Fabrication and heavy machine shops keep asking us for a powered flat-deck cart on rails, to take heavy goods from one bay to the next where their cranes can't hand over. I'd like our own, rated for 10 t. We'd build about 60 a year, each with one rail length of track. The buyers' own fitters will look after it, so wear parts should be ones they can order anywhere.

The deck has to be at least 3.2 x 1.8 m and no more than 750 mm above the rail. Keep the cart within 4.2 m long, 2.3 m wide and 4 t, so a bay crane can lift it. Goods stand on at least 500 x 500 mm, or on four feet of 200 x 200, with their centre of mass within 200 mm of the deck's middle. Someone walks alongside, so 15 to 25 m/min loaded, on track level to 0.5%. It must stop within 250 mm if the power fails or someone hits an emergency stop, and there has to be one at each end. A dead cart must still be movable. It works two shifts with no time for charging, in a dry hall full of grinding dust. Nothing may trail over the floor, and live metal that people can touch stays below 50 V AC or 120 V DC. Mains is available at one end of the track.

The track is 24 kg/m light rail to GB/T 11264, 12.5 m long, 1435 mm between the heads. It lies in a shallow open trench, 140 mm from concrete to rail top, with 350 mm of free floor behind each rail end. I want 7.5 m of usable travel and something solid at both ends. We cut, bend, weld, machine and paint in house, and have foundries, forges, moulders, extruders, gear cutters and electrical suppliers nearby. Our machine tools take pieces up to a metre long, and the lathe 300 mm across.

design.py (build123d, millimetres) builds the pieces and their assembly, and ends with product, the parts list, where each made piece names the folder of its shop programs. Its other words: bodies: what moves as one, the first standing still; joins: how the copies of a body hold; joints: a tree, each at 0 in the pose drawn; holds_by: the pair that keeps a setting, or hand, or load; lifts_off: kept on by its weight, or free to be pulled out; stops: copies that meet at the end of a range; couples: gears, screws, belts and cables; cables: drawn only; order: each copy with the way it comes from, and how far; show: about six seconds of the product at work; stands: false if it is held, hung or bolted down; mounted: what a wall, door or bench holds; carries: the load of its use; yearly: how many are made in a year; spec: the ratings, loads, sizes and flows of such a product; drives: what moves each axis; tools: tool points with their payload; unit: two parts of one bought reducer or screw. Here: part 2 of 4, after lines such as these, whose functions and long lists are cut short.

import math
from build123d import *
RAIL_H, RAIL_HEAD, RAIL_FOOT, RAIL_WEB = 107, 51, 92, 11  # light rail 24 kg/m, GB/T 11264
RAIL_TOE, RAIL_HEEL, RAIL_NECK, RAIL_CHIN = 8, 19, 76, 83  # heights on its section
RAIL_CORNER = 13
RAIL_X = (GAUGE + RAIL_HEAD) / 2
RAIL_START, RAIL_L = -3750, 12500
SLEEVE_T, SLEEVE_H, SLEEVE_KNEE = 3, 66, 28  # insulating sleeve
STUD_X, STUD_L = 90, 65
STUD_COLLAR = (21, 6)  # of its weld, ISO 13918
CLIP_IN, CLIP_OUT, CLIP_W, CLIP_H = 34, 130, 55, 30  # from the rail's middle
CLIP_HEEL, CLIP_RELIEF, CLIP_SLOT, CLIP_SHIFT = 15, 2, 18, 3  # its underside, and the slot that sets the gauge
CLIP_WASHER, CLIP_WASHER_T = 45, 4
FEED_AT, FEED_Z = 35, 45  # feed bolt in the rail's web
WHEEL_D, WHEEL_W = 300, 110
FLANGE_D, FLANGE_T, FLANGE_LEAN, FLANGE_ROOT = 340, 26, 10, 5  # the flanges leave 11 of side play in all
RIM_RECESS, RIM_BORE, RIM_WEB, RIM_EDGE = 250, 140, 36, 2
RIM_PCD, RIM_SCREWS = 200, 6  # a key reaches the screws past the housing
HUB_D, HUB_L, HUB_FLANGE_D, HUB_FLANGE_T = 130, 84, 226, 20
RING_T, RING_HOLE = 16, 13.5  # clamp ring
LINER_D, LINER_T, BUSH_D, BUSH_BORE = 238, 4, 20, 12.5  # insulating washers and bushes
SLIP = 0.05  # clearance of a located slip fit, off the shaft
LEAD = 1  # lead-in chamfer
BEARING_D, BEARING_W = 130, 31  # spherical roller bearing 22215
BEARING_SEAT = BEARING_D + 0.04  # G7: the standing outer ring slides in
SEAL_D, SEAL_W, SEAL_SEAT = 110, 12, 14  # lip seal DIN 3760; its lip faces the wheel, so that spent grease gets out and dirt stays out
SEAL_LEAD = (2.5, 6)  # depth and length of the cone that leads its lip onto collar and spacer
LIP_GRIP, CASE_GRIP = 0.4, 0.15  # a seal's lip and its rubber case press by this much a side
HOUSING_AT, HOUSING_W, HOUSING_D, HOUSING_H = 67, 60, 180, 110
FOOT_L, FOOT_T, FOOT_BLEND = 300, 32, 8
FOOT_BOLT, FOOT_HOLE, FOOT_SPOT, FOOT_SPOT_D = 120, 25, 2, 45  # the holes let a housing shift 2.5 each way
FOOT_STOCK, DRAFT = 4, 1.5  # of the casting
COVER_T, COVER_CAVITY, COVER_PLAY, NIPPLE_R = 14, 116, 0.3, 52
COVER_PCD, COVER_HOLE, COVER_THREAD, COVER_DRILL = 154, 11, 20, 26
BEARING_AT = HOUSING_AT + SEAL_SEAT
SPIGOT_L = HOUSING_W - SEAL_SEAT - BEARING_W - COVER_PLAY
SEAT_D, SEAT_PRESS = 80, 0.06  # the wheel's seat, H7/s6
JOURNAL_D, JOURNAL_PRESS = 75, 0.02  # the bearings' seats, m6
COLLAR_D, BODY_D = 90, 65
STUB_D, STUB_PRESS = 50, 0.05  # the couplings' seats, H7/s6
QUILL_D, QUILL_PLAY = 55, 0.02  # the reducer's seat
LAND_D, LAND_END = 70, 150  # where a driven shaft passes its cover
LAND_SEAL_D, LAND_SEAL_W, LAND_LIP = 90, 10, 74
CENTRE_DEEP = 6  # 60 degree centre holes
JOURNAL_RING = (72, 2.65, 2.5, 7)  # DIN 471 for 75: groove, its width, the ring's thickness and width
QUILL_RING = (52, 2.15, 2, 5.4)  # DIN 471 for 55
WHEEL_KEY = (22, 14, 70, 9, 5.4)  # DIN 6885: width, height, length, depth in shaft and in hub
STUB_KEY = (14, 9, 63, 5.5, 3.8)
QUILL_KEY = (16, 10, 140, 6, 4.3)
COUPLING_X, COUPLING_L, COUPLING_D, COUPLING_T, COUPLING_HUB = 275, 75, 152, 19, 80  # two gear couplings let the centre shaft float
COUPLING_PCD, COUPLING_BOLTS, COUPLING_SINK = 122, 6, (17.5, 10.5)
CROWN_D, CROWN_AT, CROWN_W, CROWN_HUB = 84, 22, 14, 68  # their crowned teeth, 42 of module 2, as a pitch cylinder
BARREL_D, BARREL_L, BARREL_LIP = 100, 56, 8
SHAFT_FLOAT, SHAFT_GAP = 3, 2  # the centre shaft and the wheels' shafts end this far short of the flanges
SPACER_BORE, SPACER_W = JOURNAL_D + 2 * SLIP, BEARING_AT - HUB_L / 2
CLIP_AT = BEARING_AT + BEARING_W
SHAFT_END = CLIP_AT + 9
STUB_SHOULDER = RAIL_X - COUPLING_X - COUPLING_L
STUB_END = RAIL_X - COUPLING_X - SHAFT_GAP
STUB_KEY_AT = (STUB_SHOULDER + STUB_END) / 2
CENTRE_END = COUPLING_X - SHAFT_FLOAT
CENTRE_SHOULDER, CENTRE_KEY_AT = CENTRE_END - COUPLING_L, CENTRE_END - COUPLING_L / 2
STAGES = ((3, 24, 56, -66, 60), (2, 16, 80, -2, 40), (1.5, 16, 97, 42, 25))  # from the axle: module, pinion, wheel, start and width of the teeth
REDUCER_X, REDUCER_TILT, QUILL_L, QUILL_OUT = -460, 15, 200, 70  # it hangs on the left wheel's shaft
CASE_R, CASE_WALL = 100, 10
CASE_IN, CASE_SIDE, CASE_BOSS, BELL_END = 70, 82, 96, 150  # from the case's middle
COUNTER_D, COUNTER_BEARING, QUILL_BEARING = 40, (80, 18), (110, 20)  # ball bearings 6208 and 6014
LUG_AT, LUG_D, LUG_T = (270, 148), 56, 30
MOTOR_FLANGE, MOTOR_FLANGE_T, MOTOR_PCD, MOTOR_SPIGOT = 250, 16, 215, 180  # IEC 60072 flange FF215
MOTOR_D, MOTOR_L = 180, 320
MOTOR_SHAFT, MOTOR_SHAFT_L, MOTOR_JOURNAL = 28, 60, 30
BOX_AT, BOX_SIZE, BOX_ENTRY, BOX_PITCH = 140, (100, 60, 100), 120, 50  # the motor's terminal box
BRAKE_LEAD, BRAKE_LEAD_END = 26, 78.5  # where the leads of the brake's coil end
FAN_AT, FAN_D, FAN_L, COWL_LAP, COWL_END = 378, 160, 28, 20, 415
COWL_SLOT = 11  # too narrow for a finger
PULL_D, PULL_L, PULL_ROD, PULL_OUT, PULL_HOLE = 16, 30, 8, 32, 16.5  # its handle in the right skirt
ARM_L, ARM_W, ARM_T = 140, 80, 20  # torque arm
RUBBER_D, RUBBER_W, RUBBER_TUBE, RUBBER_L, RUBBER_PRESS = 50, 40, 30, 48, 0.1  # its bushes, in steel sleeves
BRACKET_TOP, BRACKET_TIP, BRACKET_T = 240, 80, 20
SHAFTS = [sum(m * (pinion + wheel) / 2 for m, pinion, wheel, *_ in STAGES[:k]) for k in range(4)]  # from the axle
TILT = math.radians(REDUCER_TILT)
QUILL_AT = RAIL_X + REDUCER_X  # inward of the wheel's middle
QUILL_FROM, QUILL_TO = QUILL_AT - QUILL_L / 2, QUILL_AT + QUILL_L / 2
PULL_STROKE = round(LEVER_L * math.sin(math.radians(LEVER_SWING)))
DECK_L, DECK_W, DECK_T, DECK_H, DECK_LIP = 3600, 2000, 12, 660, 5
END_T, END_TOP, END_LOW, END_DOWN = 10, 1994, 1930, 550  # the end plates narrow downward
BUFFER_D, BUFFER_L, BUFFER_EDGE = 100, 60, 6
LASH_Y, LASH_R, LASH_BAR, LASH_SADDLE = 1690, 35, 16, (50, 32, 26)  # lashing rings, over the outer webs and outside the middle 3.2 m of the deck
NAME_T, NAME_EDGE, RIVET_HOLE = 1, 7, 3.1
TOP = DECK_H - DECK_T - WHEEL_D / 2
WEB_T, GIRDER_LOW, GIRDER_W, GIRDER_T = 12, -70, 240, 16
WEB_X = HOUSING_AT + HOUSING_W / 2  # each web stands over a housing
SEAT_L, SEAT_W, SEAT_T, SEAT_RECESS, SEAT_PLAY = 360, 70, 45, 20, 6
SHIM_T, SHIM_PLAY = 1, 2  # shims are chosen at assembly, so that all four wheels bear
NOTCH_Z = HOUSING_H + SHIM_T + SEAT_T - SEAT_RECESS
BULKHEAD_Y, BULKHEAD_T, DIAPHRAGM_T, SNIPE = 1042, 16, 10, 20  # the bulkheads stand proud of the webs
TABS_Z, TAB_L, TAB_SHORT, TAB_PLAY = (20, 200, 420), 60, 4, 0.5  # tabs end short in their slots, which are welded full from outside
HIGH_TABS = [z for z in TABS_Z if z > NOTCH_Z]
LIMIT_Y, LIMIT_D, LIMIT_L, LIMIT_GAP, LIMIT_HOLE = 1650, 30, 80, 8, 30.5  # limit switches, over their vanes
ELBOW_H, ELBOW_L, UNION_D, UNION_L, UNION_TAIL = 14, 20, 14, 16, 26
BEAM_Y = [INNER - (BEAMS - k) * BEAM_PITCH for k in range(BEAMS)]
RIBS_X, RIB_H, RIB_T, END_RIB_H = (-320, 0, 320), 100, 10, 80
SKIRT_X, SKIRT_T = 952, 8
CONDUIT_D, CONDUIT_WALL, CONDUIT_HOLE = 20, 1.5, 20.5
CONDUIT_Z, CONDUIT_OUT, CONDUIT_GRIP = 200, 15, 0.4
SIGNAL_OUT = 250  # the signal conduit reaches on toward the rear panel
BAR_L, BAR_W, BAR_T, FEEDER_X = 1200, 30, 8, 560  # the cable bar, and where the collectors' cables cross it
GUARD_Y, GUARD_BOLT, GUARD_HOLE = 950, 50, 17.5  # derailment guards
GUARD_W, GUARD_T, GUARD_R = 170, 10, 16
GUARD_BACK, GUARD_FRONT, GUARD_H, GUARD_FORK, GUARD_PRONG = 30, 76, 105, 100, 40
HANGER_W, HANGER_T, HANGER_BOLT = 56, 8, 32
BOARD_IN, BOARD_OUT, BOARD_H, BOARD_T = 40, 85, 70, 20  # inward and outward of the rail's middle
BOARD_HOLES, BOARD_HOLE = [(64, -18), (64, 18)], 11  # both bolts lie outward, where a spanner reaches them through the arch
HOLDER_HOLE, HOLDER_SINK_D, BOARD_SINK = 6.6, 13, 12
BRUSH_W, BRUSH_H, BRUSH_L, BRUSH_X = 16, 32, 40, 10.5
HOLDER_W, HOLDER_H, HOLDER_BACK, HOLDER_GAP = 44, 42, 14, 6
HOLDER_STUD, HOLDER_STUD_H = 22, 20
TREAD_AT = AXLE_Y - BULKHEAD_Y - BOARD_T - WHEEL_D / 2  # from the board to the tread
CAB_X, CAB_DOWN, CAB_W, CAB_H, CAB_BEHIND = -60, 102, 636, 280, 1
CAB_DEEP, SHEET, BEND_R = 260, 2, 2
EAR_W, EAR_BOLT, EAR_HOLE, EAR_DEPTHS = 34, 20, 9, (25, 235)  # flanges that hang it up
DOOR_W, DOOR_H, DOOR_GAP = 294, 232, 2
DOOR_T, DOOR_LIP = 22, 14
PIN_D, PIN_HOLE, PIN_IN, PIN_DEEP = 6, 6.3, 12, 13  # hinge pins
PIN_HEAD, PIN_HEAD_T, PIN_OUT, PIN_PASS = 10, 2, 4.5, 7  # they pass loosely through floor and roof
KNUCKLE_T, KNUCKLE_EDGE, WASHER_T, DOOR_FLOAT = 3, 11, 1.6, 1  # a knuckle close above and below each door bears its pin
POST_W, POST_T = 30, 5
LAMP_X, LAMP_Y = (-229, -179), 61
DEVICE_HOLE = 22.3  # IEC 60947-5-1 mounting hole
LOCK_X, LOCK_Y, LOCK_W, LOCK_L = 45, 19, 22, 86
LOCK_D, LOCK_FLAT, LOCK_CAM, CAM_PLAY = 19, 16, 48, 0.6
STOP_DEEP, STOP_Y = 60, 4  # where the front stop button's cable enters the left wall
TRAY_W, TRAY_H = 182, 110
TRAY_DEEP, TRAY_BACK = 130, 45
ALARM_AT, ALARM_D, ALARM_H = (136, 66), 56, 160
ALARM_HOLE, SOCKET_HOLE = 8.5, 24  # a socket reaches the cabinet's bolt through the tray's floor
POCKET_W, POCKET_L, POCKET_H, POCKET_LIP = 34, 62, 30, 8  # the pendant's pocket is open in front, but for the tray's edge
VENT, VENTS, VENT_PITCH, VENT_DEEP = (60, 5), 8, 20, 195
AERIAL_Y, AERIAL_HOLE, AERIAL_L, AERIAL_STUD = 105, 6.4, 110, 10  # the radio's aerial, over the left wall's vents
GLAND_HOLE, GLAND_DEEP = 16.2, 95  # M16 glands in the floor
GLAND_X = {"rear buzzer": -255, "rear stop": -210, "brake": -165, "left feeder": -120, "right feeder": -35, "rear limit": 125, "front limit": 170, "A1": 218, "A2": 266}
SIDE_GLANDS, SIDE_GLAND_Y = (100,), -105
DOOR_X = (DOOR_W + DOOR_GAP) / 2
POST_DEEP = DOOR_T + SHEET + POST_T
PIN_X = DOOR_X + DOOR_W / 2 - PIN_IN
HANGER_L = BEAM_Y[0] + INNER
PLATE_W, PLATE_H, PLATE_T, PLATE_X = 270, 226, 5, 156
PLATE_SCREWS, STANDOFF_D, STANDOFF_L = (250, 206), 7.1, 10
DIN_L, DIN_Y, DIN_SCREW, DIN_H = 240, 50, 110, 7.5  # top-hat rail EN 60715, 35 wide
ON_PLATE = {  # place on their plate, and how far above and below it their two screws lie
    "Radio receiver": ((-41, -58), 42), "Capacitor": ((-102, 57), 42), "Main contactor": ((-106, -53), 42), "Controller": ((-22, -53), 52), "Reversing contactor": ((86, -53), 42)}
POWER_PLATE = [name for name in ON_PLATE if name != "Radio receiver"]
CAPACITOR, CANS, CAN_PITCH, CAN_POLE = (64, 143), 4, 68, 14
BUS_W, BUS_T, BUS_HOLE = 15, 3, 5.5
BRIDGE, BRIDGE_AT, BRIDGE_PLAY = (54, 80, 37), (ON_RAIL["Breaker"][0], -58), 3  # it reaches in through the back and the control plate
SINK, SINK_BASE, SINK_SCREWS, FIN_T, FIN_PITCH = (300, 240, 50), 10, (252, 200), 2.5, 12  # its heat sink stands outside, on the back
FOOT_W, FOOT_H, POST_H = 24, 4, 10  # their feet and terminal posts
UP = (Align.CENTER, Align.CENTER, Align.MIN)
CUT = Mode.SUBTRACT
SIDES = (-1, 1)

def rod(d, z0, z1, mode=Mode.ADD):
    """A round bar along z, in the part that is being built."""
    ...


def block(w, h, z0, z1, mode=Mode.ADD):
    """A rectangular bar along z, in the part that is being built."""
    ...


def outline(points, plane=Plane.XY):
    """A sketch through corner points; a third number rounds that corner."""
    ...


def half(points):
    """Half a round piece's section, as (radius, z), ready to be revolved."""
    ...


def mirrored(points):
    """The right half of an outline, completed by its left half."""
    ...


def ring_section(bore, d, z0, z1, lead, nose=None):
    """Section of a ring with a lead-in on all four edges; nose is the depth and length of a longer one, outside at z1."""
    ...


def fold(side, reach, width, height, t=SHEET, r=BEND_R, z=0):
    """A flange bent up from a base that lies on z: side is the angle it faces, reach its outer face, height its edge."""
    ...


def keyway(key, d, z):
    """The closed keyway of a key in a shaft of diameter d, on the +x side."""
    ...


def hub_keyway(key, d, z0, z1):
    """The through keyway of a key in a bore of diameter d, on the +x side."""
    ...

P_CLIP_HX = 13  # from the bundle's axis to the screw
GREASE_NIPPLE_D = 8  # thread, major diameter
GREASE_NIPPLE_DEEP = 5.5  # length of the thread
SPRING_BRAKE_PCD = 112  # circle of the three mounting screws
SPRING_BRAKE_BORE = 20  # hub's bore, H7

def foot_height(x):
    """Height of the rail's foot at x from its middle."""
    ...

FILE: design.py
def make_outrigger():
    w, h = SKIRT_X - (RAIL_X + WEB_X + WEB_T / 2), TOP - NOTCH_Z
    with BuildPart() as plate:
        extrude(outline([(0, -h), (w, -h), (w, -SNIPE), (w - SNIPE, 0), (SNIPE, 0), (0, -SNIPE)]), RIB_T, dir=(0, 0, 1))
        with Locations(*[(w, z - TOP) for z in HIGH_TABS]):
            block(2 * (SKIRT_T - TAB_SHORT), TAB_L, 0, RIB_T)
    return plate.part


def make_housing_seat():  # milled before it is welded in, as no mill takes the frame
    with BuildPart() as seat:
        block(SEAT_L, SEAT_W, 0, SEAT_T)
        block(FOOT_L + SEAT_PLAY, SEAT_W, SEAT_T - SEAT_RECESS, SEAT_T, CUT)  # its ends carry the jack screws
        with GridLocations(2 * FOOT_BOLT, 0, 2, 1):
            rod(20, 0, SEAT_T, CUT)
        with Locations(Location((0, 0, SEAT_T - SEAT_RECESS / 2), (0, 90, 0))):
            rod(10, -SEAT_L / 2, SEAT_L / 2, CUT)
    return seat.part


def make_housing_shim():  # slotted, so that it draws out with the bolts slackened
    with BuildPart() as shim:
        with BuildSketch():
            Rectangle(FOOT_L - SHIM_PLAY, HOUSING_W)
            with Locations(*[(s * FOOT_BOLT, -HOUSING_W / 2) for s in SIDES]):
                SlotCenterToCenter(HOUSING_W, FOOT_HOLE, rotation=90, mode=CUT)
        extrude(amount=SHIM_T)
    return shim.part


HANGER_H = CAB_DOWN - DECK_T
HANGER_HOLES = [(HANGER_L - CAB_BEHIND - deep, HANGER_BOLT) for deep in EAR_DEPTHS]


def make_cabinet_hanger():
    with BuildPart() as hanger:
        extrude(outline([(0, 0), (HANGER_W, 0), (HANGER_W, HANGER_T), (HANGER_T, HANGER_T), (HANGER_T, HANGER_H), (0, HANGER_H)], Plane.YZ), HANGER_L, dir=(1, 0, 0))
        with Locations(*HANGER_HOLES):
            rod(8, 0, HANGER_T, CUT)
    return hanger.part


POWER_CONDUIT_L = 2 * (BULKHEAD_Y + CONDUIT_OUT)
SIGNAL_CONDUIT_L = BEAM_Y[-1] - BEAM_Y[0] + CONDUIT_OUT + SIGNAL_OUT


def conduit(length):
    with BuildPart() as tube:
        rod(CONDUIT_D, 0, length)
        rod(CONDUIT_D - 2 * CONDUIT_WALL, 0, length, CUT)
    return tube.part


def make_power_conduit():
    return conduit(POWER_CONDUIT_L)


def make_signal_conduit():
    return conduit(SIGNAL_CONDUIT_L)


# Where the two feeders, the two motor leads and the brake's cable cross the cable bar
CROSSINGS = [-FEEDER_X, FEEDER_X, *(REDUCER_X + BELL_END + z for z in (BOX_AT - BOX_PITCH / 2, BOX_AT + BOX_PITCH / 2, MOTOR_L + BRAKE_LEAD))]
BAR_HOLES = [(x + P_CLIP_HX, 0) for x in CROSSINGS]


def make_cable_bar():
    with BuildPart() as bar:
        block(BAR_L, BAR_W, 0, BAR_T)
        with Locations(*BAR_HOLES):
            rod(5, 0, BAR_T, CUT)
    return bar.part


LUG_Y = LUG_AT[0] * math.cos(TILT) - LUG_AT[1] * math.sin(TILT)  # from the driven axle
LUG_Z = LUG_AT[0] * math.sin(TILT) + LUG_AT[1] * math.cos(TILT)


def make_torque_bracket():
    with BuildPart() as bracket:
        extrude(outline(mirrored([(BRACKET_TIP / 2, -BRACKET_TIP / 2, 20), (BRACKET_TOP / 2, TOP - LUG_Z - ARM_L)])), BRACKET_T, dir=(0, 0, 1))
        rod(16, 0, BRACKET_T, CUT)
    return bracket.part


def make_torque_arm():
    with BuildPart() as arm:
        with BuildSketch():
            SlotCenterToCenter(ARM_L, ARM_W)
        extrude(amount=ARM_T)
        with GridLocations(ARM_L, 0, 2, 1):
            rod(RUBBER_D, 0, ARM_T, CUT)
    return arm.part


def make_derailment_guard():
    flat = GUARD_FRONT - GUARD_R - GUARD_T
    with BuildPart() as guard:
        with Locations(((flat - GUARD_BACK) / 2, 0)):
            block(flat + GUARD_BACK, GUARD_W, 0, GUARD_T)
        add(fold(0, GUARD_FRONT, GUARD_W, GUARD_H, GUARD_T, GUARD_R))
        with BuildSketch(Plane.YZ.offset(GUARD_FRONT)):  # the fork straddles the rail's head
            with Locations((0, GUARD_H)):
                RectangleRounded(GUARD_FORK, 2 * GUARD_PRONG, GUARD_T)
        extrude(amount=-GUARD_T, mode=CUT)
        with GridLocations(0, 2 * GUARD_BOLT, 1, 2):
            rod(GUARD_HOLE, 0, GUARD_T, CUT)
    return guard.part


def make_collector_board():  # x runs outward from the rail's middle
    with BuildPart() as board:
        with Locations(((BOARD_OUT - BOARD_IN) / 2, 0)):
            block(BOARD_IN + BOARD_OUT, BOARD_H, 0, BOARD_T)
        with Locations(*BOARD_HOLES):
            rod(BOARD_HOLE, 0, BOARD_T, CUT)
        with GridLocations(2 * BRUSH_X, 0, 2, 1):
            rod(HOLDER_HOLE, 0, BOARD_T, CUT)
            rod(HOLDER_SINK_D, 0, BOARD_SINK, CUT)  # the live screw heads sink clear of the frame
    return board.part


# ================================================================ Wheel sets

FLANGE_FACE = FLANGE_T - WHEEL_W / 2  # where the flange meets the tread
FLANGE_TIP = FLANGE_FACE - (FLANGE_D - WHEEL_D) / 2 * math.tan(math.radians(FLANGE_LEAN))


def make_wheel_rim():  # too large for the lathe, so its round faces are milled
    tread, tip, recess, bore, w, web, c = WHEEL_D / 2, FLANGE_D / 2, RIM_RECESS / 2, RIM_BORE / 2, WHEEL_W / 2, RIM_WEB / 2, RIM_EDGE
    with BuildPart() as rim:
        revolve(half([(recess + c, -w), (tip - c, -w), (tip, c - w), (tip, FLANGE_TIP, FLANGE_ROOT), (tread, FLANGE_FACE, FLANGE_ROOT), (tread, w - c), (tread - c, w),
                      (recess + c, w), (recess, w - c), (recess, web, FLANGE_ROOT), (bore + LEAD, web), (bore, web - LEAD), (bore, LEAD - web), (bore + LEAD, -web),
                      (recess, -web, FLANGE_ROOT), (recess, c - w)]))
        with PolarLocations(RIM_PCD / 2, RIM_SCREWS, 30):
            rod(BUSH_D, -web, web, CUT)
    return rim.part


HUB_FACE = -RIM_WEB / 2 - LINER_T


def hub_section():
    bore, body, flange, end, c = SEAT_D / 2, (HUB_D - SLIP) / 2, HUB_FLANGE_D / 2, HUB_L / 2, LEAD
    return [(bore + c, end), (body - c, end), (body, end - c), (body, HUB_FACE), (flange - c, HUB_FACE), (flange, HUB_FACE - c),
            (flange, c - end), (flange - c, -end), (bore + c, -end), (bore, c - end), (bore, end - c)]


def make_wheel_hub():
    with BuildPart() as hub:
        revolve(half(hub_section()))
        hub_keyway(WHEEL_KEY, SEAT_D, -HUB_L / 2, HUB_L / 2)
        with PolarLocations(RIM_PCD / 2, RIM_SCREWS, 30):
            rod(12, -HUB_L / 2, HUB_FACE, CUT)
    return hub.part


def make_clamp_ring():
    with BuildPart() as ring:
        rod(HUB_FLANGE_D, 0, RING_T)
        rod(HUB_D + 1, 0, RING_T, CUT)
        with PolarLocations(RIM_PCD / 2, RIM_SCREWS, 30):
            rod(RING_HOLE, 0, RING_T, CUT)
    return ring.part


def make_insulating_washer():
    with BuildPart() as washer:
        rod(LINER_D, 0, LINER_T)
        rod(HUB_D + 1, 0, LINER_T, CUT)
        with PolarLocations(RIM_PCD / 2, RIM_SCREWS, 30):
            rod(BUSH_BORE, 0, LINER_T, CUT)
    return washer.part


LINER_L = RIM_WEB - 0.4  # sleeve and bushes are shorter than the web, so that the screws clamp the rim


def make_insulating_sleeve():
    with BuildPart() as sleeve:
        revolve(ring_section(HUB_D, RIM_BORE - SLIP, 0, LINER_L, LEAD / 2))
    return sleeve.part


def make_insulating_bush():
    with BuildPart() as bush:
        revolve(half([(BUSH_BORE / 2, 0), (BUSH_D / 2 - SLIP, 0), (BUSH_D / 2 - SLIP, LINER_L - LEAD / 2), (BUSH_D / 2 - SLIP - LEAD / 2, LINER_L), (BUSH_BORE / 2, LINER_L)]))
    return bush.part


def make_wheel_spacer():  # the outer seal runs on it
    with BuildPart() as spacer:
        revolve(ring_section(SPACER_BORE, COLLAR_D, 0, SPACER_W, LEAD, SEAL_LEAD))
    return spacer.part


SEAT_END = HUB_L / 2 - 2  # the seat ends inside the hub, so that the spacer bears on the hub


def wheel_shaft_section(driven, geared):
    """(radius, z) from the outer end to the inner end, without the circlip grooves."""
    journal, seat, collar, c = (JOURNAL_D + JOURNAL_PRESS) / 2, (SEAT_D + SEAT_PRESS) / 2, COLLAR_D / 2, LEAD
    land, body, quill, stub = LAND_D / 2, BODY_D / 2, (QUILL_D - QUILL_PLAY) / 2, (STUB_D + STUB_PRESS) / 2
    points = [(journal - c, SHAFT_END), (journal, SHAFT_END - c), (journal, SEAT_END), (seat - c, SEAT_END), (seat, SEAT_END - c), (seat, -HUB_L / 2),
              (collar - c, -HUB_L / 2), (collar, -HUB_L / 2 - c), (collar, SEAL_LEAD[1] - BEARING_AT), (collar - SEAL_LEAD[0], -BEARING_AT),
              (journal, -BEARING_AT), (journal, c - SHAFT_END), (journal - c, -SHAFT_END)]
    if driven:
        plain = [(body, c - STUB_SHOULDER), (body - c, -STUB_SHOULDER)]
        stepped = [(body, c - QUILL_FROM), (body - c, -QUILL_FROM), (quill, -QUILL_FROM), (quill, c / 2 - STUB_SHOULDER), (quill - c / 2, -STUB_SHOULDER)]
        points += [(land, -SHAFT_END), (land, 5 - LAND_END), (body, -LAND_END), *(stepped if geared else plain), (stub, -STUB_SHOULDER), (stub, c - STUB_END), (stub - c, -STUB_END)]
    return points


def between_centres(points):
    """A shaft's section, closed through a centre hole in each end."""
    (_, top), (_, bottom), r = points[0], points[-1], CENTRE_DEEP * math.tan(math.radians(30))
    return half([(0, top - CENTRE_DEEP), (r, top), *points, (r, bottom), (0, bottom + CENTRE_DEEP)])


def groove(ring, z0, z1):
    """A circlip's groove, in the shaft that is being built."""
    revolve(half([(ring[0] / 2, z0), (ring[0], z0), (ring[0], z1), (ring[0] / 2, z1)]), mode=CUT)


def wheel_shaft(driven=False, geared=False):
    with BuildPart() as shaft:
        revolve(between_centres(wheel_shaft_section(driven, geared)))
        for s in SIDES:
            groove(JOURNAL_RING, s * CLIP_AT, s * (CLIP_AT + JOURNAL_RING[1]))
        add(keyway(WHEEL_KEY, SEAT_D, 0), mode=CUT)
        if driven:
            add(keyway(STUB_KEY, STUB_D, -STUB_KEY_AT), mode=CUT)
        if geared:
            groove(QUILL_RING, -QUILL_TO - QUILL_RING[1], -QUILL_TO)
            add(keyway(QUILL_KEY, QUILL_D, -QUILL_AT), mode=CUT)
    return shaft.part


def make_idle_shaft():  # each idle wheel has its own shaft, as the lathe takes 1000 mm
    return wheel_shaft()


def make_driven_shaft():  # the driven axle is three coupled shafts, as the lathe takes 1000 mm
    return wheel_shaft(driven=True)


def make_geared_shaft():  # the left one of them, which carries the reducer
    return wheel_shaft(driven=True, geared=True)


def centre_shaft_section():
    stub, body, c = (STUB_D + STUB_PRESS) / 2, BODY_D / 2, LEAD
    end = [(stub - c, CENTRE_END), (stub, CENTRE_END - c), (stub, CENTRE_SHOULDER), (body - c, CENTRE_SHOULDER), (body, CENTRE_SHOULDER - c)]
    return end + [(r, -z) for r, z in reversed(end)]


def make_centre_shaft():  # it carries torque only
    with BuildPart() as shaft:
        revolve(between_centres(centre_shaft_section()))
        for s in SIDES:
            add(keyway(STUB_KEY, STUB_D, s * CENTRE_KEY_AT), mode=CUT)
    return shaft.part


def housing_casting(stock):
    """The barrel on its foot, which faces +x, drafted both ways from the middle; stock stands on the machined faces."""
    r, ear, base, end = HOUSING_D / 2, HOUSING_H - FOOT_T - FOOT_SPOT, HOUSING_H + FOOT_STOCK, FOOT_L / 2 + FOOT_STOCK
    with BuildPart() as casting:
        with BuildSketch(Plane.XY.offset(HOUSING_W / 2)) as shape:
            Circle(r)
            Rectangle(ear, 2 * r, align=(Align.MIN, Align.CENTER))
            with Locations((ear, 0)):
                Rectangle(base - ear, 2 * end, align=(Align.MIN, Align.CENTER))
            fillet([v for v in shape.vertices() if abs(v.X - ear) < 0.1 and abs(abs(v.Y) - r) < 0.1], FOOT_BLEND)
        extrude(amount=HOUSING_W / 2 + stock, taper=DRAFT)
        mirror(about=Plane.XY.offset(HOUSING_W / 2))
    return casting.part


def make_bearing_housing():
    with BuildPart() as housing:
        add(housing_casting(0))
        Box(2 * HOUSING_H, FOOT_L, HOUSING_W, align=UP, mode=Mode.INTERSECT)
        revolve(half([(0, 0), (SEAL_D / 2 + LEAD, 0), (SEAL_D / 2, LEAD), (SEAL_D / 2, SEAL_SEAT), (BEARING_SEAT / 2, SEAL_SEAT), (BEARING_SEAT / 2, HOUSING_W - LEAD),
                      (BEARING_SEAT / 2 + LEAD, HOUSING_W), (0, HOUSING_W)]), mode=CUT)
        with PolarLocations(COVER_PCD / 2, 4, 45):
            rod(10, HOUSING_W - COVER_THREAD, HOUSING_W, CUT)
            rod(8.5, HOUSING_W - COVER_DRILL, HOUSING_W, CUT)
        with Locations(*[Location((HOUSING_H, s * FOOT_BOLT, HOUSING_W / 2), (0, -90, 0)) for s in SIDES]):
            rod(FOOT_HOLE, 0, FOOT_T, CUT)
            rod(FOOT_SPOT_D, FOOT_T, FOOT_T + 2 * FOOT_SPOT, CUT)
    return housing.part


COVER_D = HOUSING_D - 4


def cover_section(bored):
    flange, spigot, cavity, c = COVER_D / 2, (BEARING_D - 2 * SLIP) / 2, COVER_CAVITY / 2, LEAD
    seal, floor = LAND_SEAL_D / 2, COVER_T - LAND_SEAL_W - 0.5
    middle = [(LAND_LIP / 2, 0), (LAND_LIP / 2, floor), (seal, floor), (seal, COVER_T - c / 2), (seal + c / 2, COVER_T)] if bored else [(0, 0), (0, COVER_T)]
    return [*middle, (flange - c, COVER_T), (flange, COVER_T - c), (flange, 0), (spigot, 0), (spigot, c - SPIGOT_L), (spigot - c, -SPIGOT_L), (cavity, -SPIGOT_L), (cavity, 0)]


def bearing_cover(bored):
    with BuildPart() as cover:
        revolve(half(cover_section(bored)))
        with PolarLocations(COVER_PCD / 2, 4, 45):
            rod(COVER_HOLE, 0, COVER_T, CUT)
        with Locations((-NIPPLE_R, 0)):
            rod(GREASE_NIPPLE_D, 0, COVER_T, CUT)
    return cover.part


def make_blind_cover():
    return bearing_cover(False)


def make_open_cover():
    return bearing_cover(True)


# ================================================================ Cabinet

SHELL_W, SHELL_DEEP, CURL = CAB_W - 2 * SHEET, CAB_DEEP - SHEET, BEND_R + SHEET
PLATE_HOLES = [(s * PLATE_SCREWS[0] / 2, e * PLATE_SCREWS[1] / 2) for s in SIDES for e in SIDES]
STANDOFFS = [(s * PLATE_X + x, y) for s in SIDES for x, y in PLATE_HOLES]
SINK_X, BRIDGE_WINDOW = BRIDGE_AT[0] - PLATE_X, [size + 2 * BRIDGE_PLAY for size in BRIDGE[:2]]
SINK_TAPS = [(s * SINK_SCREWS[0] / 2, e * SINK_SCREWS[1] / 2) for s in SIDES for e in SIDES]


def make_cabinet_shell():  # back and roof; z = 0 is the outside of the back
    with BuildPart() as shell:
        with Locations((0, -CURL / 2)):
            block(SHELL_W, CAB_H - CURL, 0, SHEET)
        add(fold(90, CAB_H / 2, SHELL_W, SHELL_DEEP))
        with Locations(*STANDOFFS):
            rod(STANDOFF_D, 0, SHEET, CUT)
        with Locations((SINK_X, 0)), Locations(*SINK_TAPS):
            rod(5.5, 0, SHEET, CUT)
        with Locations((SINK_X, BRIDGE_AT[1])):
            block(*BRIDGE_WINDOW, 0, SHEET, CUT)
        with Locations(*[Location((s * PIN_X, CAB_H / 2, CAB_DEEP - PIN_DEEP), (90, 0, 0)) for s in SIDES]):
            rod(PIN_PASS, 0, SHEET, CUT)
    return shell.part


def make_cabinet_floor():  # y is the depth behind the cabinet's face
    with BuildPart() as floor:
        with BuildSketch():
            with Locations((0, CAB_DEEP / 2)):
                Rectangle(SHELL_W, CAB_DEEP - 2 * SHEET)
            with Locations(*[(s * PIN_X, PIN_DEEP) for s in SIDES]):
                Circle(PIN_PASS / 2, mode=CUT)
            with Locations(*[(x, GLAND_DEEP) for x in GLAND_X.values()]):
                Circle(GLAND_HOLE / 2, mode=CUT)
        extrude(amount=SHEET)
    return floor.part


def wall_x(side, deep):
    """Where a depth behind the cabinet's face lies on a side wall."""
    return side * (deep - SHEET - SHELL_DEEP / 2)


def wall_face(side):
    """A side wall up to its bend, seen from outside, with its vents and device holes."""
    holes = [(deep, SIDE_GLAND_Y, GLAND_HOLE) for deep in SIDE_GLANDS] if side > 0 else [(STOP_DEEP, STOP_Y, GLAND_HOLE), (VENT_DEEP, AERIAL_Y, AERIAL_HOLE)]
    with BuildSketch() as face:
        with Locations((0, -CURL / 2)):
            Rectangle(SHELL_DEEP, CAB_H - CURL)
        with Locations((wall_x(side, VENT_DEEP), 0)), GridLocations(0, VENT_PITCH, 1, VENTS):
            SlotOverall(*VENT, mode=CUT)
        for deep, y, d in holes:
            with Locations((wall_x(side, deep), y)):
                Circle(d / 2, mode=CUT)
    return face.sketch


def cabinet_wall(side):
    with BuildPart() as wall:
        extrude(wall_face(side), SHEET)
        add(fold(90, CAB_H / 2, SHELL_DEEP, SHEET + EAR_W))
        with Locations(*[Location((wall_x(side, deep), CAB_H / 2, SHEET + EAR_BOLT), (90, 0, 0)) for deep in EAR_DEPTHS]):
            rod(EAR_HOLE, 0, SHEET, CUT)
    return wall.part


def make_left_wall():
    return cabinet_wall(-1)


def make_right_wall():
    return cabinet_wall(1)


def make_door_frame():
    with BuildPart() as frame:
        block(CAB_W, CAB_H, 0, SHEET)
        block(2 * DOOR_W + 3 * DOOR_GAP, DOOR_H + 2 * DOOR_GAP, 0, SHEET, CUT)
    return frame.part


def make_door_post():  # both doors shut against it, and the lock's cam turns behind it
    with BuildPart() as post:
        block(POST_W, CAB_H - 2 * SHEET, 0, POST_T)
    return post.part


def make_hinge_knuckle():  # x runs from the pin to the side wall, y from the pin to the door frame
    wall, frame = SHELL_W / 2 - PIN_X, PIN_DEEP - SHEET
    with BuildPart() as knuckle:
        extrude(outline([(-KNUCKLE_EDGE, -frame), (wall, -frame), (wall, frame), (-KNUCKLE_EDGE, frame)]), KNUCKLE_T, dir=(0, 0, 1))
        rod(PIN_HOLE, 0, KNUCKLE_T, CUT)
    return knuckle.part


def door_pan(side, meeting):
    """A door seen from inside, y pointing down, with its four flanges; side is where it is hinged."""
    with BuildPart() as door:
        block(DOOR_W - 2 * CURL, DOOR_H - 2 * CURL, 0, SHEET)
        for angle in (90, 270):
            add(fold(angle, DOOR_H / 2, DOOR_W - 2 * CURL, DOOR_T))
        add(fold(90 - 90 * side, DOOR_W / 2, DOOR_H - 2 * CURL, DOOR_T))
        add(fold(90 + 90 * side, DOOR_W / 2, DOOR_H - 2 * CURL, meeting))
        with Locations(Location((side * (DOOR_W / 2 - PIN_IN), 0, PIN_DEEP), (90, 0, 0))):
            rod(PIN_HOLE, -DOOR_H / 2, DOOR_H / 2, CUT)
    return door.part


def make_left_door():
    with BuildPart() as door:
        add(door_pan(-1, DOOR_T - BEND_R))
        with BuildSketch(Plane.XZ):  # a lip that the right door shuts on
            with Locations((DOOR_W / 2 + BEND_R, DOOR_T - BEND_R)):
                Circle(CURL)
                Circle(BEND_R, mode=CUT)
                Rectangle(CURL, CURL, align=(Align.MAX, Align.MIN), mode=Mode.INTERSECT)
            with Locations((DOOR_W / 2 + BEND_R, DOOR_T)):
                Rectangle(DOOR_LIP - BEND_R, SHEET, align=(Align.MIN, Align.MIN))
        extrude(amount=DOOR_H / 2 - CURL, both=True)
        with Locations(*[(x + DOOR_X, -LAMP_Y) for x in LAMP_X]):
            rod(DEVICE_HOLE, 0, SHEET, CUT)
    return door.part


def lock_hole():
    """The lock's round hole with two flats, in the right door."""
    with BuildSketch() as hole:
        with Locations((LOCK_X - DOOR_X, -LOCK_Y)):
            Circle(LOCK_D / 2 + 0.15)
            Rectangle(LOCK_FLAT + 0.3, 2 * LOCK_D, mode=Mode.INTERSECT)
    return hole.sketch


def make_right_door():
    with BuildPart() as door:
        add(door_pan(1, DOOR_T))
        extrude(lock_hole(), SHEET, mode=CUT)
    return door.part


PIN_L = PIN_HEAD_T + CAB_H + PIN_OUT


def make_hinge_pin():
    with BuildPart() as pin:
        rod(PIN_HEAD, 0, PIN_HEAD_T)
        rod(PIN_D, 0, PIN_L)
    return pin.part


def make_tray():
    with BuildPart() as tray:
        block(TRAY_W - SHEET, TRAY_DEEP - 2 * CURL, 0, SHEET)
        add(fold(270, TRAY_DEEP / 2, TRAY_W - SHEET, TRAY_H))
        add(fold(90, TRAY_DEEP / 2, TRAY_W - SHEET, TRAY_BACK))
        with Locations(ALARM_IN_TRAY):
            rod(ALARM_HOLE, 0, SHEET, CUT)
        with Locations(BOLT_IN_TRAY):
            rod(SOCKET_HOLE, 0, SHEET, CUT)
    return tray.part


ALARM_IN_TRAY = (ALARM_AT[0] - (TRAY_W - SHEET) / 2, ALARM_AT[1] - TRAY_DEEP / 2)
BOLT_IN_TRAY = (EAR_BOLT - (TRAY_W - SHEET) / 2, EAR_DEPTHS[0] - TRAY_DEEP / 2)


def make_tray_end():
    with BuildPart() as end:
        extrude(outline([(0, 0, CURL), (TRAY_DEEP, 0, CURL), (TRAY_DEEP, TRAY_BACK), (SHEET, TRAY_H), (0, TRAY_H)]), SHEET, dir=(0, 0, 1))
    return end.part


def make_pendant_pocket():  # y = 0 is its open front
    floor = POCKET_L - CURL
    with BuildPart() as pocket:
        with Locations((0, floor / 2)):
            block(POCKET_W - 2 * CURL, floor, 0, SHEET)
            for side in (0, 180):
                add(fold(side, POCKET_W / 2, floor, POCKET_H))
        add(fold(90, POCKET_L, POCKET_W - 2 * CURL, POCKET_H))
    return pocket.part


def device_screws(name):
    (x, y), reach = ON_PLATE[name]
    return [(x + k * CAN_PITCH, y + s * reach) for k in range(CANS if name == "Capacitor" else 1) for s in SIDES]


DIN_TAPS, RECEIVER_TAPS = [(s * DIN_SCREW, DIN_Y) for s in SIDES], device_screws("Radio receiver")
CONTROL_TAPS = DIN_TAPS + RECEIVER_TAPS
POWER_TAPS = [spot for name in POWER_PLATE for spot in device_screws(name)]


def mounting_plate(taps):
    with BuildPart() as plate:
        with BuildSketch():
            RectangleRounded(PLATE_W, PLATE_H, 4)
            with Locations(*PLATE_HOLES):
                Circle(5.5 / 2, mode=CUT)
        extrude(amount=PLATE_T)
        with Locations(*taps):
            rod(5, 0, PLATE_T, CUT)
    return plate.part


def make_control_plate():
    with BuildPart() as plate:
        add(mounting_plate(CONTROL_TAPS))
        with Locations(BRIDGE_AT):
            block(*BRIDGE_WINDOW, 0, PLATE_T, CUT)
    return plate.part


def make_power_plate():
    return mounting_plate(POWER_TAPS)


BUS_L = (CANS - 1) * CAN_PITCH + BUS_W
BUS_HOLES = [(k * CAN_PITCH, 0) for k in range(CANS)]


def make_bus_bar():  # joins one pole of all capacitors
    with BuildPart() as bar:
        with Locations(((BUS_L - BUS_W) / 2, 0)):
            block(BUS_L, BUS_W, 0, BUS_T)
        with Locations(*BUS_HOLES):
            rod(BUS_HOLE, 0, BUS_T, CUT)
    return bar.part


# ================================================================ Bought: fasteners

HEXAGONS = {5: (8, 3.5, 4.7), 6: (10, 4, 5.2), 8: (13, 5.3, 6.8), 10: (16, 6.4, 8.4), 12: (18, 7.5, 10.8), 16: (24, 10, 14.8), 20: (30, 12.5, 18)}  # flats, head, nut
WASHERS = {6: (6.4, 12, WASHER_T), 8: (8.4, 16, WASHER_T), 10: (10.5, 20, 2), 20: (21, 37, 3)}  # ISO 7089
WEDGES = {10: (10.7, 16.6, 2.5), 12: (13, 19.5, 2.5), 16: (17, 25.4, 3.4), 20: (21.4, 39, 3.4)}  # pairs of wedge-lock washers, DIN 25201, each as one ring


def hexagon(flats, z0, z1, mode=Mode.ADD):
    """A hexagon bar along z, in the part that is being built."""
    with BuildPart() as bar:
        with BuildSketch(Plane.XY.offset(z0)):
            RegularPolygon(flats / 2, 6, major_radius=False)
        extrude(amount=z1 - z0)
    add(bar.part, mode=mode)


def make_bolt(d, length):  # ISO 4017
    with BuildPart() as bolt:
        hexagon(HEXAGONS[d][0], 0, HEXAGONS[d][1])
        rod(d, -length, 0)
    return bolt.part


def make_cap_screw(d, length):  # ISO 4762
    head, socket = {6: (10, 5), 10: (16, 8), 12: (18, 10)}[d]
    with BuildPart() as screw:
        rod(head, 0, d)
        rod(d, -length, 0)
        hexagon(socket, 0.45 * d, d, CUT)
    return screw.part


def make_pan_screw(length):  # ISO 7045 M5
    with BuildPart() as screw:
        rod(9.5, 0, 3.7)
        fillet(screw.edges().group_by(Axis.Z)[-1], 2)
        rod(5, -length, 0)
        block(4.6, 1, 1.7, 3.7, CUT)
        block(1, 4.6, 1.7, 3.7, CUT)
    return screw.part


def make_nut(d, collar=0.0):  # ISO 4032; with a nylon collar, ISO 7040
    flats, _, height = HEXAGONS[d]
    with BuildPart() as nut:
        hexagon(flats, 0, height)
        rod(0.94 * flats, 0, height + collar)
        rod(d, 0, height + collar, CUT)
    return nut.part


def make_thin_nut(d, flats, height):
    with BuildPart() as nut:
        hexagon(flats, 0, height)
        rod(d, 0, height, CUT)
    return nut.part


def make_ring(bore, d, length):  # washers, spacers and standoffs
    with BuildPart() as ring:
        rod(d, 0, length)
        rod(bore, 0, length, CUT)
    return ring.part


def make_stud(d, length, collar=None):
    with BuildPart() as stud:
        rod(d, 0, length)
        chamfer(stud.edges().group_by(Axis.Z)[-1], d / 12)
        if collar:
            rod(collar[0], 0, collar[1])
    return stud.part

def make_rivet():
    grip = END_T + NAME_T
    with BuildPart() as rivet:
        rod(5.2, 0, 1.8)
        rod(3, -grip, 0)
        rod(5.2, -grip - 1.8, -grip)
        fillet(rivet.edges().group_by(Axis.Z)[0] + rivet.edges().group_by(Axis.Z)[-1], 1.6)
    return rivet.part


def make_key(key):  # DIN 6885 A
    with BuildPart() as part:
        with BuildSketch():
            SlotOverall(key[2], key[0])
        extrude(amount=key[1])
    return part.part


def make_circlip(ring):  # DIN 471, sprung into its groove
    bore, _, t, width = ring
    with BuildPart() as clip:
        with BuildSketch():
            with Locations((0, width / 4)):
                Circle(bore / 2 + 0.75 * width)
            with Locations(*[(s * 7.5, -bore / 2 - 3) for s in SIDES]):
                Circle(4.5)
                Circle(1.4, mode=CUT)
            Circle(bore / 2, mode=CUT)
            Rectangle(7, bore, align=(Align.CENTER, Align.MAX), mode=CUT)
        extrude(amount=t)
    return clip.part


# ================================================================ Bought: track and buffers

def rail_section():
    return mirrored([(RAIL_FOOT / 2, 0), (RAIL_FOOT / 2, RAIL_TOE), (RAIL_WEB / 2, RAIL_HEEL, 6), (RAIL_WEB / 2, RAIL_NECK, 6), (RAIL_HEAD / 2, RAIL_CHIN), (RAIL_HEAD / 2, RAIL_H, RAIL_CORNER)])


def make_rail():
    with BuildPart() as rail:
        extrude(outline(rail_section()), RAIL_L, dir=(0, 0, 1))
        with Locations(Location((0, FEED_Z, FEED_AT), (0, 90, 0))):
            rod(13, -RAIL_WEB, RAIL_WEB, CUT)
    return rail.part


def make_rail_clip():  # it bridges from a narrow heel on the sole plate to the sleeved foot, so two fifths of the nut's force press the rail
    edge, heel = RAIL_FOOT / 2 + SLEEVE_T + 0.5, CLIP_OUT - CLIP_HEEL
    toe = [(x, 2 * SLEEVE_T + foot_height(x)) for x in (CLIP_IN, edge)]
    with BuildPart() as clip:
        extrude(outline([*toe, (edge, CLIP_RELIEF), (heel, CLIP_RELIEF), (heel, 0), (CLIP_OUT, 0), (CLIP_OUT, CLIP_H, 3), (CLIP_IN, CLIP_H, 3)], Plane.XZ), CLIP_W / 2, both=True)
        for width, height in ((CLIP_SLOT, CLIP_H), (STUD_COLLAR[0] + 2, STUD_COLLAR[1] + 1)):  # slots for the stud and for its weld collar
            with BuildSketch():
                with Locations((STUD_X, 0)):
                    SlotCenterToCenter(2 * CLIP_SHIFT, width)
            extrude(amount=height, mode=CUT)
    return clip.part


def make_square_washer():
    with BuildPart() as washer:
        block(CLIP_WASHER, CLIP_WASHER, 0, CLIP_WASHER_T)
        rod(17.5, 0, CLIP_WASHER_T, CUT)
    return washer.part


def make_buffer(d, length, stud, stud_l):
    with BuildPart() as buffer:
        revolve(half([(0, -stud_l), (stud / 2, -stud_l), (stud / 2, 0), (d / 2, 0), (d / 2 - 1, length, BUFFER_EDGE), (0, length)]))
    return buffer.part


def make_lashing_ring():  # drawn as one with its saddle, lying flat toward the deck's end
    with BuildPart() as ring:
        block(*LASH_SADDLE[:2], 0, LASH_SADDLE[2])
        with Locations((0, LASH_R, LASH_BAR / 2 + 1)):
            Torus(LASH_R, LASH_BAR / 2)
    return ring.part


def make_limit_switch():  # z = 0 is its sensing face
    with BuildPart() as switch:
        rod(LIMIT_D, 0, LIMIT_L)
        chamfer(switch.edges().filter_by(GeomType.CIRCLE), LEAD)
        rod(10, LIMIT_L, LIMIT_L + POST_H)  # cable sleeve
    return switch.part


# ================================================================ Bought: bearings, seals and drive

RACE_R, ROLLER_D, ROLLER_L, ROLLER_LEAN, ROLLERS = 59, 12, 11, 8, 16


def make_bearing_outer_ring():
    with BuildPart() as ring:
        revolve(ring_section(BEARING_D - 20, BEARING_D, 0, BEARING_W, LEAD))
        with Locations((0, 0, BEARING_W / 2)):
            Sphere(RACE_R, mode=CUT)
    return ring.part


def make_bearing_inner_ring():  # with its two rows of rollers
    pitch = math.sqrt((RACE_R - 0.05) ** 2 - ROLLER_L ** 2 / 4) - ROLLER_D / 2
    with BuildPart() as ring:
        revolve(ring_section(JOURNAL_D, COLLAR_D + 6, 0, BEARING_W, LEAD))
        with Locations((0, 0, BEARING_W / 2)), PolarLocations(0, ROLLERS), Locations(*[Rotation(0, s * ROLLER_LEAN, 0) * Pos(pitch, 0, 0) for s in SIDES]):
            Cylinder(ROLLER_D / 2, ROLLER_L)
    return ring.part


def make_lip_seal(bore, d, w):  # DIN 3760 A; the open side faces +z
    r, h = bore / 2 - LIP_GRIP, (d - bore) / 2 + LIP_GRIP + CASE_GRIP
    case = [(0.93, 0), (1, 0.1), (1, 0.9), (0.93, 1), (0.72, 1), (0.72, 0.28)]
    lip = [(0.3, 0.28), (0.36, 0.88), (0.23, 0.95), (0, 0.72), (0.2, 0.28), (0.22, 0)]
    with BuildPart() as seal:
        revolve(half([(r + a * h, b * w) for a, b in case + lip]))
    return seal.part


def make_grease_elbow():
    with BuildPart() as elbow:
        rod(GREASE_NIPPLE_D, -GREASE_NIPPLE_DEEP, 0)
        hexagon(12, 0, ELBOW_H + 6)
        with Locations(Location((0, 0, ELBOW_H), (0, 90, 0))):
            rod(9, 0, ELBOW_L)
            hexagon(11, ELBOW_L - 10, ELBOW_L)  # compression nut
            rod(3, 0, ELBOW_L, CUT)
        rod(3, -GREASE_NIPPLE_DEEP, ELBOW_H + 1, CUT)
    return elbow.part


def make_grease_union():  # z = 0 is the skirt's inner face
    with BuildPart() as union:
        rod(UNION_D, 0, UNION_L)
        hexagon(19, -10, 0)
        rod(9, -UNION_TAIL, 0)
        hexagon(11, -UNION_TAIL, 10 - UNION_TAIL)  # compression nut
        rod(3, -UNION_TAIL, UNION_L, CUT)
        rod(GREASE_NIPPLE_D, UNION_L - 8, UNION_L, CUT)
    return union.part


def coupling_bore(z0):
    """The keyed bore of a coupling's hub, in the part that is being built."""
    bore, z1, c = STUB_D / 2, z0 + COUPLING_L, LEAD / 2
    revolve(half([(0, z0), (bore + c, z0), (bore, z0 + c), (bore, z1 - c), (bore + c, z1), (0, z1)]), mode=CUT)
    hub_keyway(STUB_KEY, STUB_D, z0, z1)


def make_coupling_half():  # the rigid half; z runs from the flanges' joint toward the centre shaft
    with BuildPart() as coupling:
        rod(COUPLING_D, -COUPLING_T, 0)
        rod(COUPLING_HUB, -COUPLING_L, 0)
        coupling_bore(-COUPLING_L)
        with PolarLocations(COUPLING_PCD / 2, COUPLING_BOLTS, 30):
            rod(10, -COUPLING_T, 0, CUT)
    return coupling.part


def make_coupling_sleeve():  # the screws' heads are sunk, so that they catch nothing
    with BuildPart() as sleeve:
        rod(COUPLING_D, 0, COUPLING_T)
        rod(BARREL_D, 0, BARREL_L)
        rod(CROWN_D, 0, BARREL_L - BARREL_LIP, CUT)
        rod(CROWN_HUB + 1, 0, BARREL_L, CUT)
        with PolarLocations(COUPLING_PCD / 2, COUPLING_BOLTS, 30):
            rod(10.5, 0, COUPLING_T, CUT)
            rod(COUPLING_SINK[0], COUPLING_T - COUPLING_SINK[1], COUPLING_T, CUT)
    return sleeve.part


def make_coupling_hub():  # it rocks and slides in the sleeve's teeth
    with BuildPart() as hub:
        rod(CROWN_HUB, SHAFT_FLOAT, SHAFT_FLOAT + COUPLING_L)
        rod(CROWN_D - SLIP, CROWN_AT, CROWN_AT + CROWN_W)
        coupling_bore(SHAFT_FLOAT)
    return hub.part


def make_reducer_case():  # the axle runs along z, the shafts lie along +x, the motor stands on +z
    span, bearings = SHAFTS[3], [QUILL_BEARING, COUNTER_BEARING, COUNTER_BEARING, COUNTER_BEARING]
    with BuildPart() as case:
        with Locations((span / 2, 0)):
            block(span, 2 * CASE_R, -CASE_SIDE, CASE_SIDE)
        with Locations((0, 0), (span, 0)):
            rod(2 * CASE_R, -CASE_SIDE, CASE_SIDE)
        with Locations((span / 2, 0)):  # flange of the split line
            block(span + 2 * CASE_R + 24, 24, -CASE_BOSS + 4, CASE_BOSS - 4)
        for x, (d, _) in zip(SHAFTS, bearings):
            with Locations((x, 0)):
                rod(d + 24, -CASE_BOSS, CASE_BOSS)
        with Locations(LUG_AT):
            rod(LUG_D, -LUG_T / 2, LUG_T / 2)
            Box(LUG_D, LUG_AT[1] - CASE_R + CASE_WALL / 2, LUG_T, align=(Align.CENTER, Align.MAX, Align.CENTER))
            rod(16, -LUG_T / 2, LUG_T / 2, CUT)
        with Locations(Location((SHAFTS[1], CASE_R, 0), (-90, 0, 0)), Location((SHAFTS[1] / 2, -CASE_R, 0), (90, 0, 0))):
            hexagon(24, -1, 8)  # breather above, drain plug below
        with Locations((span, 0)):
            rod(120, CASE_SIDE, BELL_END)
            rod(MOTOR_FLANGE, BELL_END - 18, BELL_END)
            rod(MOTOR_SPIGOT, BELL_END - 5, BELL_END, CUT)
            with PolarLocations(MOTOR_PCD / 2, 4, 45 - REDUCER_TILT):
                rod(12, BELL_END - 18, BELL_END, CUT)
        with BuildSketch():  # the oil bath
            with Locations((span / 2, 0)):
                SlotCenterToCenter(span, 2 * (CASE_R - CASE_WALL))
        extrude(amount=CASE_IN, both=True, mode=CUT)
        for x, (d, w) in zip(SHAFTS, bearings):
            with Locations((x, 0)):
                rod(d, *((CASE_IN, BELL_END) if x == span else (-CASE_IN - w, CASE_IN + w)), CUT)
        rod(QUILL_OUT + 0.4, -CASE_BOSS, CASE_BOSS, CUT)
    return case.part


def gear(stage, wheel):
    """A pinion or wheel of the reducer, as its pitch cylinder."""
    module, *teeth, z, width = STAGES[stage]
    rod(module * teeth[wheel] - 0.2, z, z + width)


def make_reducer_output():
    with BuildPart() as output:
        rod(QUILL_OUT, -QUILL_L / 2, QUILL_L / 2)
        gear(0, True)
        rod(QUILL_D, -QUILL_L / 2, QUILL_L / 2, CUT)
        hub_keyway(QUILL_KEY, QUILL_D, -QUILL_L / 2, QUILL_L / 2)
    return output.part


def make_reducer_countershaft(stage):  # the pinion of one stage and the wheel of the next
    end, (*_, z, width) = CASE_IN + COUNTER_BEARING[1] - 0.1, STAGES[stage]
    with BuildPart() as shaft:
        rod(COUNTER_D, -end, z - 2)
        rod(COUNTER_D - 12, -end, end)
        rod(COUNTER_D, z + width + 2, end)
        gear(stage, False)
        gear(stage + 1, True)
    return shaft.part


def make_reducer_input():
    with BuildPart() as quill:
        gear(2, False)
        rod(22, STAGES[2][3], CASE_IN)
        rod(COUNTER_D, CASE_IN, BELL_END - 6)
        rod(MOTOR_SHAFT, BELL_END - MOTOR_SHAFT_L - 2, BELL_END, CUT)
        hub_keyway((8, 7, 50, 4, 3.3), MOTOR_SHAFT, BELL_END - MOTOR_SHAFT_L - 2, BELL_END)
    return quill.part


def make_reducer_bearing(bore, size):
    d, w = size
    with BuildPart() as bearing:
        rod(d, 0, w)
        rod(bore + 0.06, 0, w, CUT)
        for z in (0, w):
            with Locations((0, 0, z)):
                Torus((bore + d) / 4, (d - bore) / 10, mode=CUT)
    return bearing.part


def make_motor_stator():  # z = 0 is the flange's face
    with BuildPart() as stator:
        rod(MOTOR_SPIGOT - SLIP, -4, 0)
        rod(MOTOR_FLANGE, 0, MOTOR_FLANGE_T)
        rod(MOTOR_D, 0, MOTOR_L)
        with Locations((0, BOX_ENTRY - 5, BOX_AT)):
            Box(*BOX_SIZE)
        with Locations(*[Location((-BOX_SIZE[0] / 2, BOX_ENTRY, BOX_AT + s * BOX_PITCH / 2), (0, -90, 0)) for s in SIDES]):
            hexagon(22, 0, 16)  # a gland for each lead
        rod(MOTOR_D - 24, 24, MOTOR_L - 24, CUT)
        with PolarLocations(MOTOR_D / 2 - 22, 4, 45):  # poles
            block(24, 64, 50, 210)
        with PolarLocations(MOTOR_D / 2 - 32, 4):  # brushes in their holders
            block(45.8, 16, 240, 272)
        rod(116, 24, 220, CUT)
        rod(MOTOR_JOURNAL + 0.1, -4, MOTOR_L, CUT)
        with PolarLocations(MOTOR_PCD / 2, 4, 45):
            rod(14.5, 0, MOTOR_FLANGE_T, CUT)
        with PolarLocations(SPRING_BRAKE_PCD / 2, 3):
            rod(6, MOTOR_L - 16, MOTOR_L, CUT)
    return stator.part


def make_motor_rotor():  # armature, commutator and shaft, with a key at each end
    with BuildPart() as rotor:
        rod(MOTOR_SHAFT, -MOTOR_SHAFT_L, 0)
        rod(MOTOR_JOURNAL, -4, MOTOR_L - 1)
        rod(44, 24.1, MOTOR_L - 24.1)
        rod(96, 32, 228)
        rod(114, 50, 210)
        rod(70, 234, 278)
        rod(SPRING_BRAKE_BORE, 0, FAN_AT + FAN_L)
        with Locations(Rotation(0, 0, REDUCER_TILT)):
            add(keyway((8, 7, 50, 4, 3.3), MOTOR_SHAFT, -MOTOR_SHAFT_L / 2 - 2))
        add(keyway((6, 6, 18, 3.5, 2.8), SPRING_BRAKE_BORE, MOTOR_L + 10))
    return rotor.part


def make_motor_fan():
    with BuildPart() as fan:
        rod(40, FAN_AT, FAN_AT + FAN_L)
        rod(FAN_D - 40, FAN_AT, FAN_AT + 3)
        with PolarLocations(FAN_D / 4 + 5, 9):
            block(FAN_D / 2 - 10, 2.5, FAN_AT, FAN_AT + FAN_L - 4)
        rod(SPRING_BRAKE_BORE, FAN_AT, FAN_AT + FAN_L, CUT)
    return fan.part


def make_motor_cowl():
    with BuildPart() as cowl:
        revolve(half([(0, COWL_END), (MOTOR_D / 2 + 1.5, COWL_END, 9.5), (MOTOR_D / 2 + 1.5, MOTOR_L - COWL_LAP), (MOTOR_D / 2, MOTOR_L - COWL_LAP), (MOTOR_D / 2, COWL_END - 1.5, 8), (0, COWL_END - 1.5)]))
        with PolarLocations(52, 18):  # air inlet
            block(48, 6, COWL_END - 2, COWL_END, CUT)
        with Locations((0, 0, MOTOR_L + BRAKE_LEAD)), PolarLocations(MOTOR_D / 2, 24):  # outlets; the brake's cable leaves by one
            Box(12, COWL_SLOT, 20, mode=CUT)
        with Locations((MOTOR_D / 2, 0)):  # slot for the release lever
            block(12, COWL_SLOT, MOTOR_L - COWL_LAP, FAN_AT, CUT)
    return cowl.part


def make_release_guide():  # z = 0 is the skirt's outer face
    with BuildPart() as guide:
        hexagon(24, 0, 4)
        rod(PULL_D, -PULL_L, 0)
        rod(PULL_ROD + 0.2, -PULL_L, 4, CUT)
    return guide.part


PULL_END = PULL_L + PULL_STROKE + 10


def make_release_handle():  # a collar on each side of the guide ends its stroke
    with BuildPart() as handle:
        rod(PULL_ROD, -PULL_END, PULL_OUT)
        rod(14, 4, 8)
        rod(12, -PULL_END, -PULL_L - PULL_STROKE)
        with Locations(Location((0, 0, PULL_OUT), (0, 90, 0))):
            rod(14, -40, 40)
    return handle.part


def make_rubber_bush():
    with BuildPart() as bush:
        rod(RUBBER_D + RUBBER_PRESS, (RUBBER_L - RUBBER_W) / 2, (RUBBER_L + RUBBER_W) / 2)
        rod(RUBBER_TUBE, 0, RUBBER_L)
        rod(16.2, 0, RUBBER_L, CUT)
    return bush.part


def make_brush_holder():  # z runs from its board toward the tread
    with BuildPart() as holder:
        block(HOLDER_W, HOLDER_H, 0, TREAD_AT - HOLDER_GAP)
        with GridLocations(2 * BRUSH_X, 0, 2, 1):
            block(BRUSH_W + 0.2, BRUSH_H + 0.2, HOLDER_BACK, TREAD_AT, CUT)
            rod(6, 0, HOLDER_BACK - 2, CUT)
            with Locations((0, HOLDER_H / 2)):
                block(6, 12, TREAD_AT - BRUSH_L, TREAD_AT - 14, CUT)  # the braid follows the wearing brush
            with Locations(Location((0, HOLDER_H / 2, HOLDER_STUD), (-90, 0, 0))):
                rod(14, 0, 12)
                rod(10, 0, HOLDER_STUD_H)  # terminal
    return holder.part


def make_brush():  # with its copper braid
    root, top = TREAD_AT - BRUSH_L + 8, HOLDER_H / 2 + 7
    with BuildPart() as brush:
        block(BRUSH_W, BRUSH_H, TREAD_AT - BRUSH_L, TREAD_AT)
        with BuildLine():
            FilletPolyline((0, 0, root), (0, top, root), (0, top, HOLDER_STUD + 7), radius=6)
        with BuildSketch(Plane(origin=(0, 0, root), z_dir=(0, 1, 0))):
            Circle(2)
        sweep()
    return brush.part


def make_brush_spring():
    with BuildPart() as spring:
        rod(14, HOLDER_BACK, TREAD_AT - BRUSH_L)
        rod(11.6, HOLDER_BACK, TREAD_AT - BRUSH_L, CUT)
    return spring.part


# ================================================================ Bought: what stands in doors, walls and tray

def make_stop_body():
    with BuildPart() as body:
        rod(29.5, 0, 11)
        fillet(body.edges().group_by(Axis.Z)[-1], 1.2)
        rod(22, -13, 0)
        rod(18.3, 5, 11, CUT)
    return body.part


def make_stop_head():
    with BuildPart() as head:
        revolve(half([(0, 10), (9, 10), (9, 20), (20, 20, 1.5), (20, 39, 9.5), (0, 39)]))
    return head.part


def make_stop_contacts():
    with BuildPart() as contacts:
        block(29.5, 29.5, -19, -13)
        with GridLocations(10, 0, 2, 1):
            block(9.7, 38, -47, -19)
    return contacts.part


def make_ring_nut():
    with BuildPart() as nut:
        rod(29, -5, 0)
        with PolarLocations(15, 12):
            rod(3, -5, 0, CUT)
        rod(22, -5, 0, CUT)
    return nut.part


def make_lamp(sounder):
    with BuildPart() as lamp:
        revolve(half([(0, -42), (11, -42), (11, 0), (14.5, 0), (14.5, 3), (13.5, 3), (13.5, 12, 3.6), (0, 12)]))
        if sounder:
            with GridLocations(0, 4, 1, 3):
                block(12, 1.5, 10, 12, CUT)
    return lamp.part


LEGEND_T = 1


def make_legend_plate():
    with BuildPart() as plate:
        with BuildSketch():
            Circle(14.5)
            Rectangle(29, 32, align=(Align.CENTER, Align.MAX))
            Circle(DEVICE_HOLE / 2, mode=CUT)
        extrude(amount=LEGEND_T)
        with Locations((0, -24)):
            block(29, 16, 0, 3)
            block(23, 10, 2, 3, CUT)
    return plate.part


CAM_DEEP, LOCK_T = POST_DEEP + CAM_PLAY, 5


def make_lock_body():
    with BuildPart() as body:
        rod(LOCK_D, 0.2 - CAM_DEEP, 0)
        Box(LOCK_FLAT, LOCK_D, 2 * CAM_DEEP, mode=Mode.INTERSECT)
        with BuildSketch():
            with Locations((0, 15 - LOCK_L / 2)):
                SlotOverall(LOCK_L, LOCK_W, rotation=90)
        extrude(amount=LOCK_T)
        fillet(body.edges().group_by(Axis.Z)[-1], 2)
        with Locations((0, 28 - LOCK_L)):
            block(14, 5, 2, LOCK_T, CUT)  # finger notch
        rod(13.1, -CAM_DEEP, LOCK_T, CUT)
    return body.part


def make_lock_plug():
    with BuildPart() as plug:
        rod(13, -CAM_DEEP, LOCK_T)
        with BuildSketch(Plane.XY.offset(-CAM_DEEP)):
            SlotCenterPoint((0, 4 - LOCK_CAM / 2), (0, 0), 16)
        extrude(amount=-2.5)
        block(7.8, 2.2, LOCK_T - 16, LOCK_T, CUT)
    return plug.part


def make_lock_nut():
    with BuildPart() as nut:
        hexagon(22, -3, 0)
        rod(LOCK_D, -3, 0, CUT)
    return nut.part
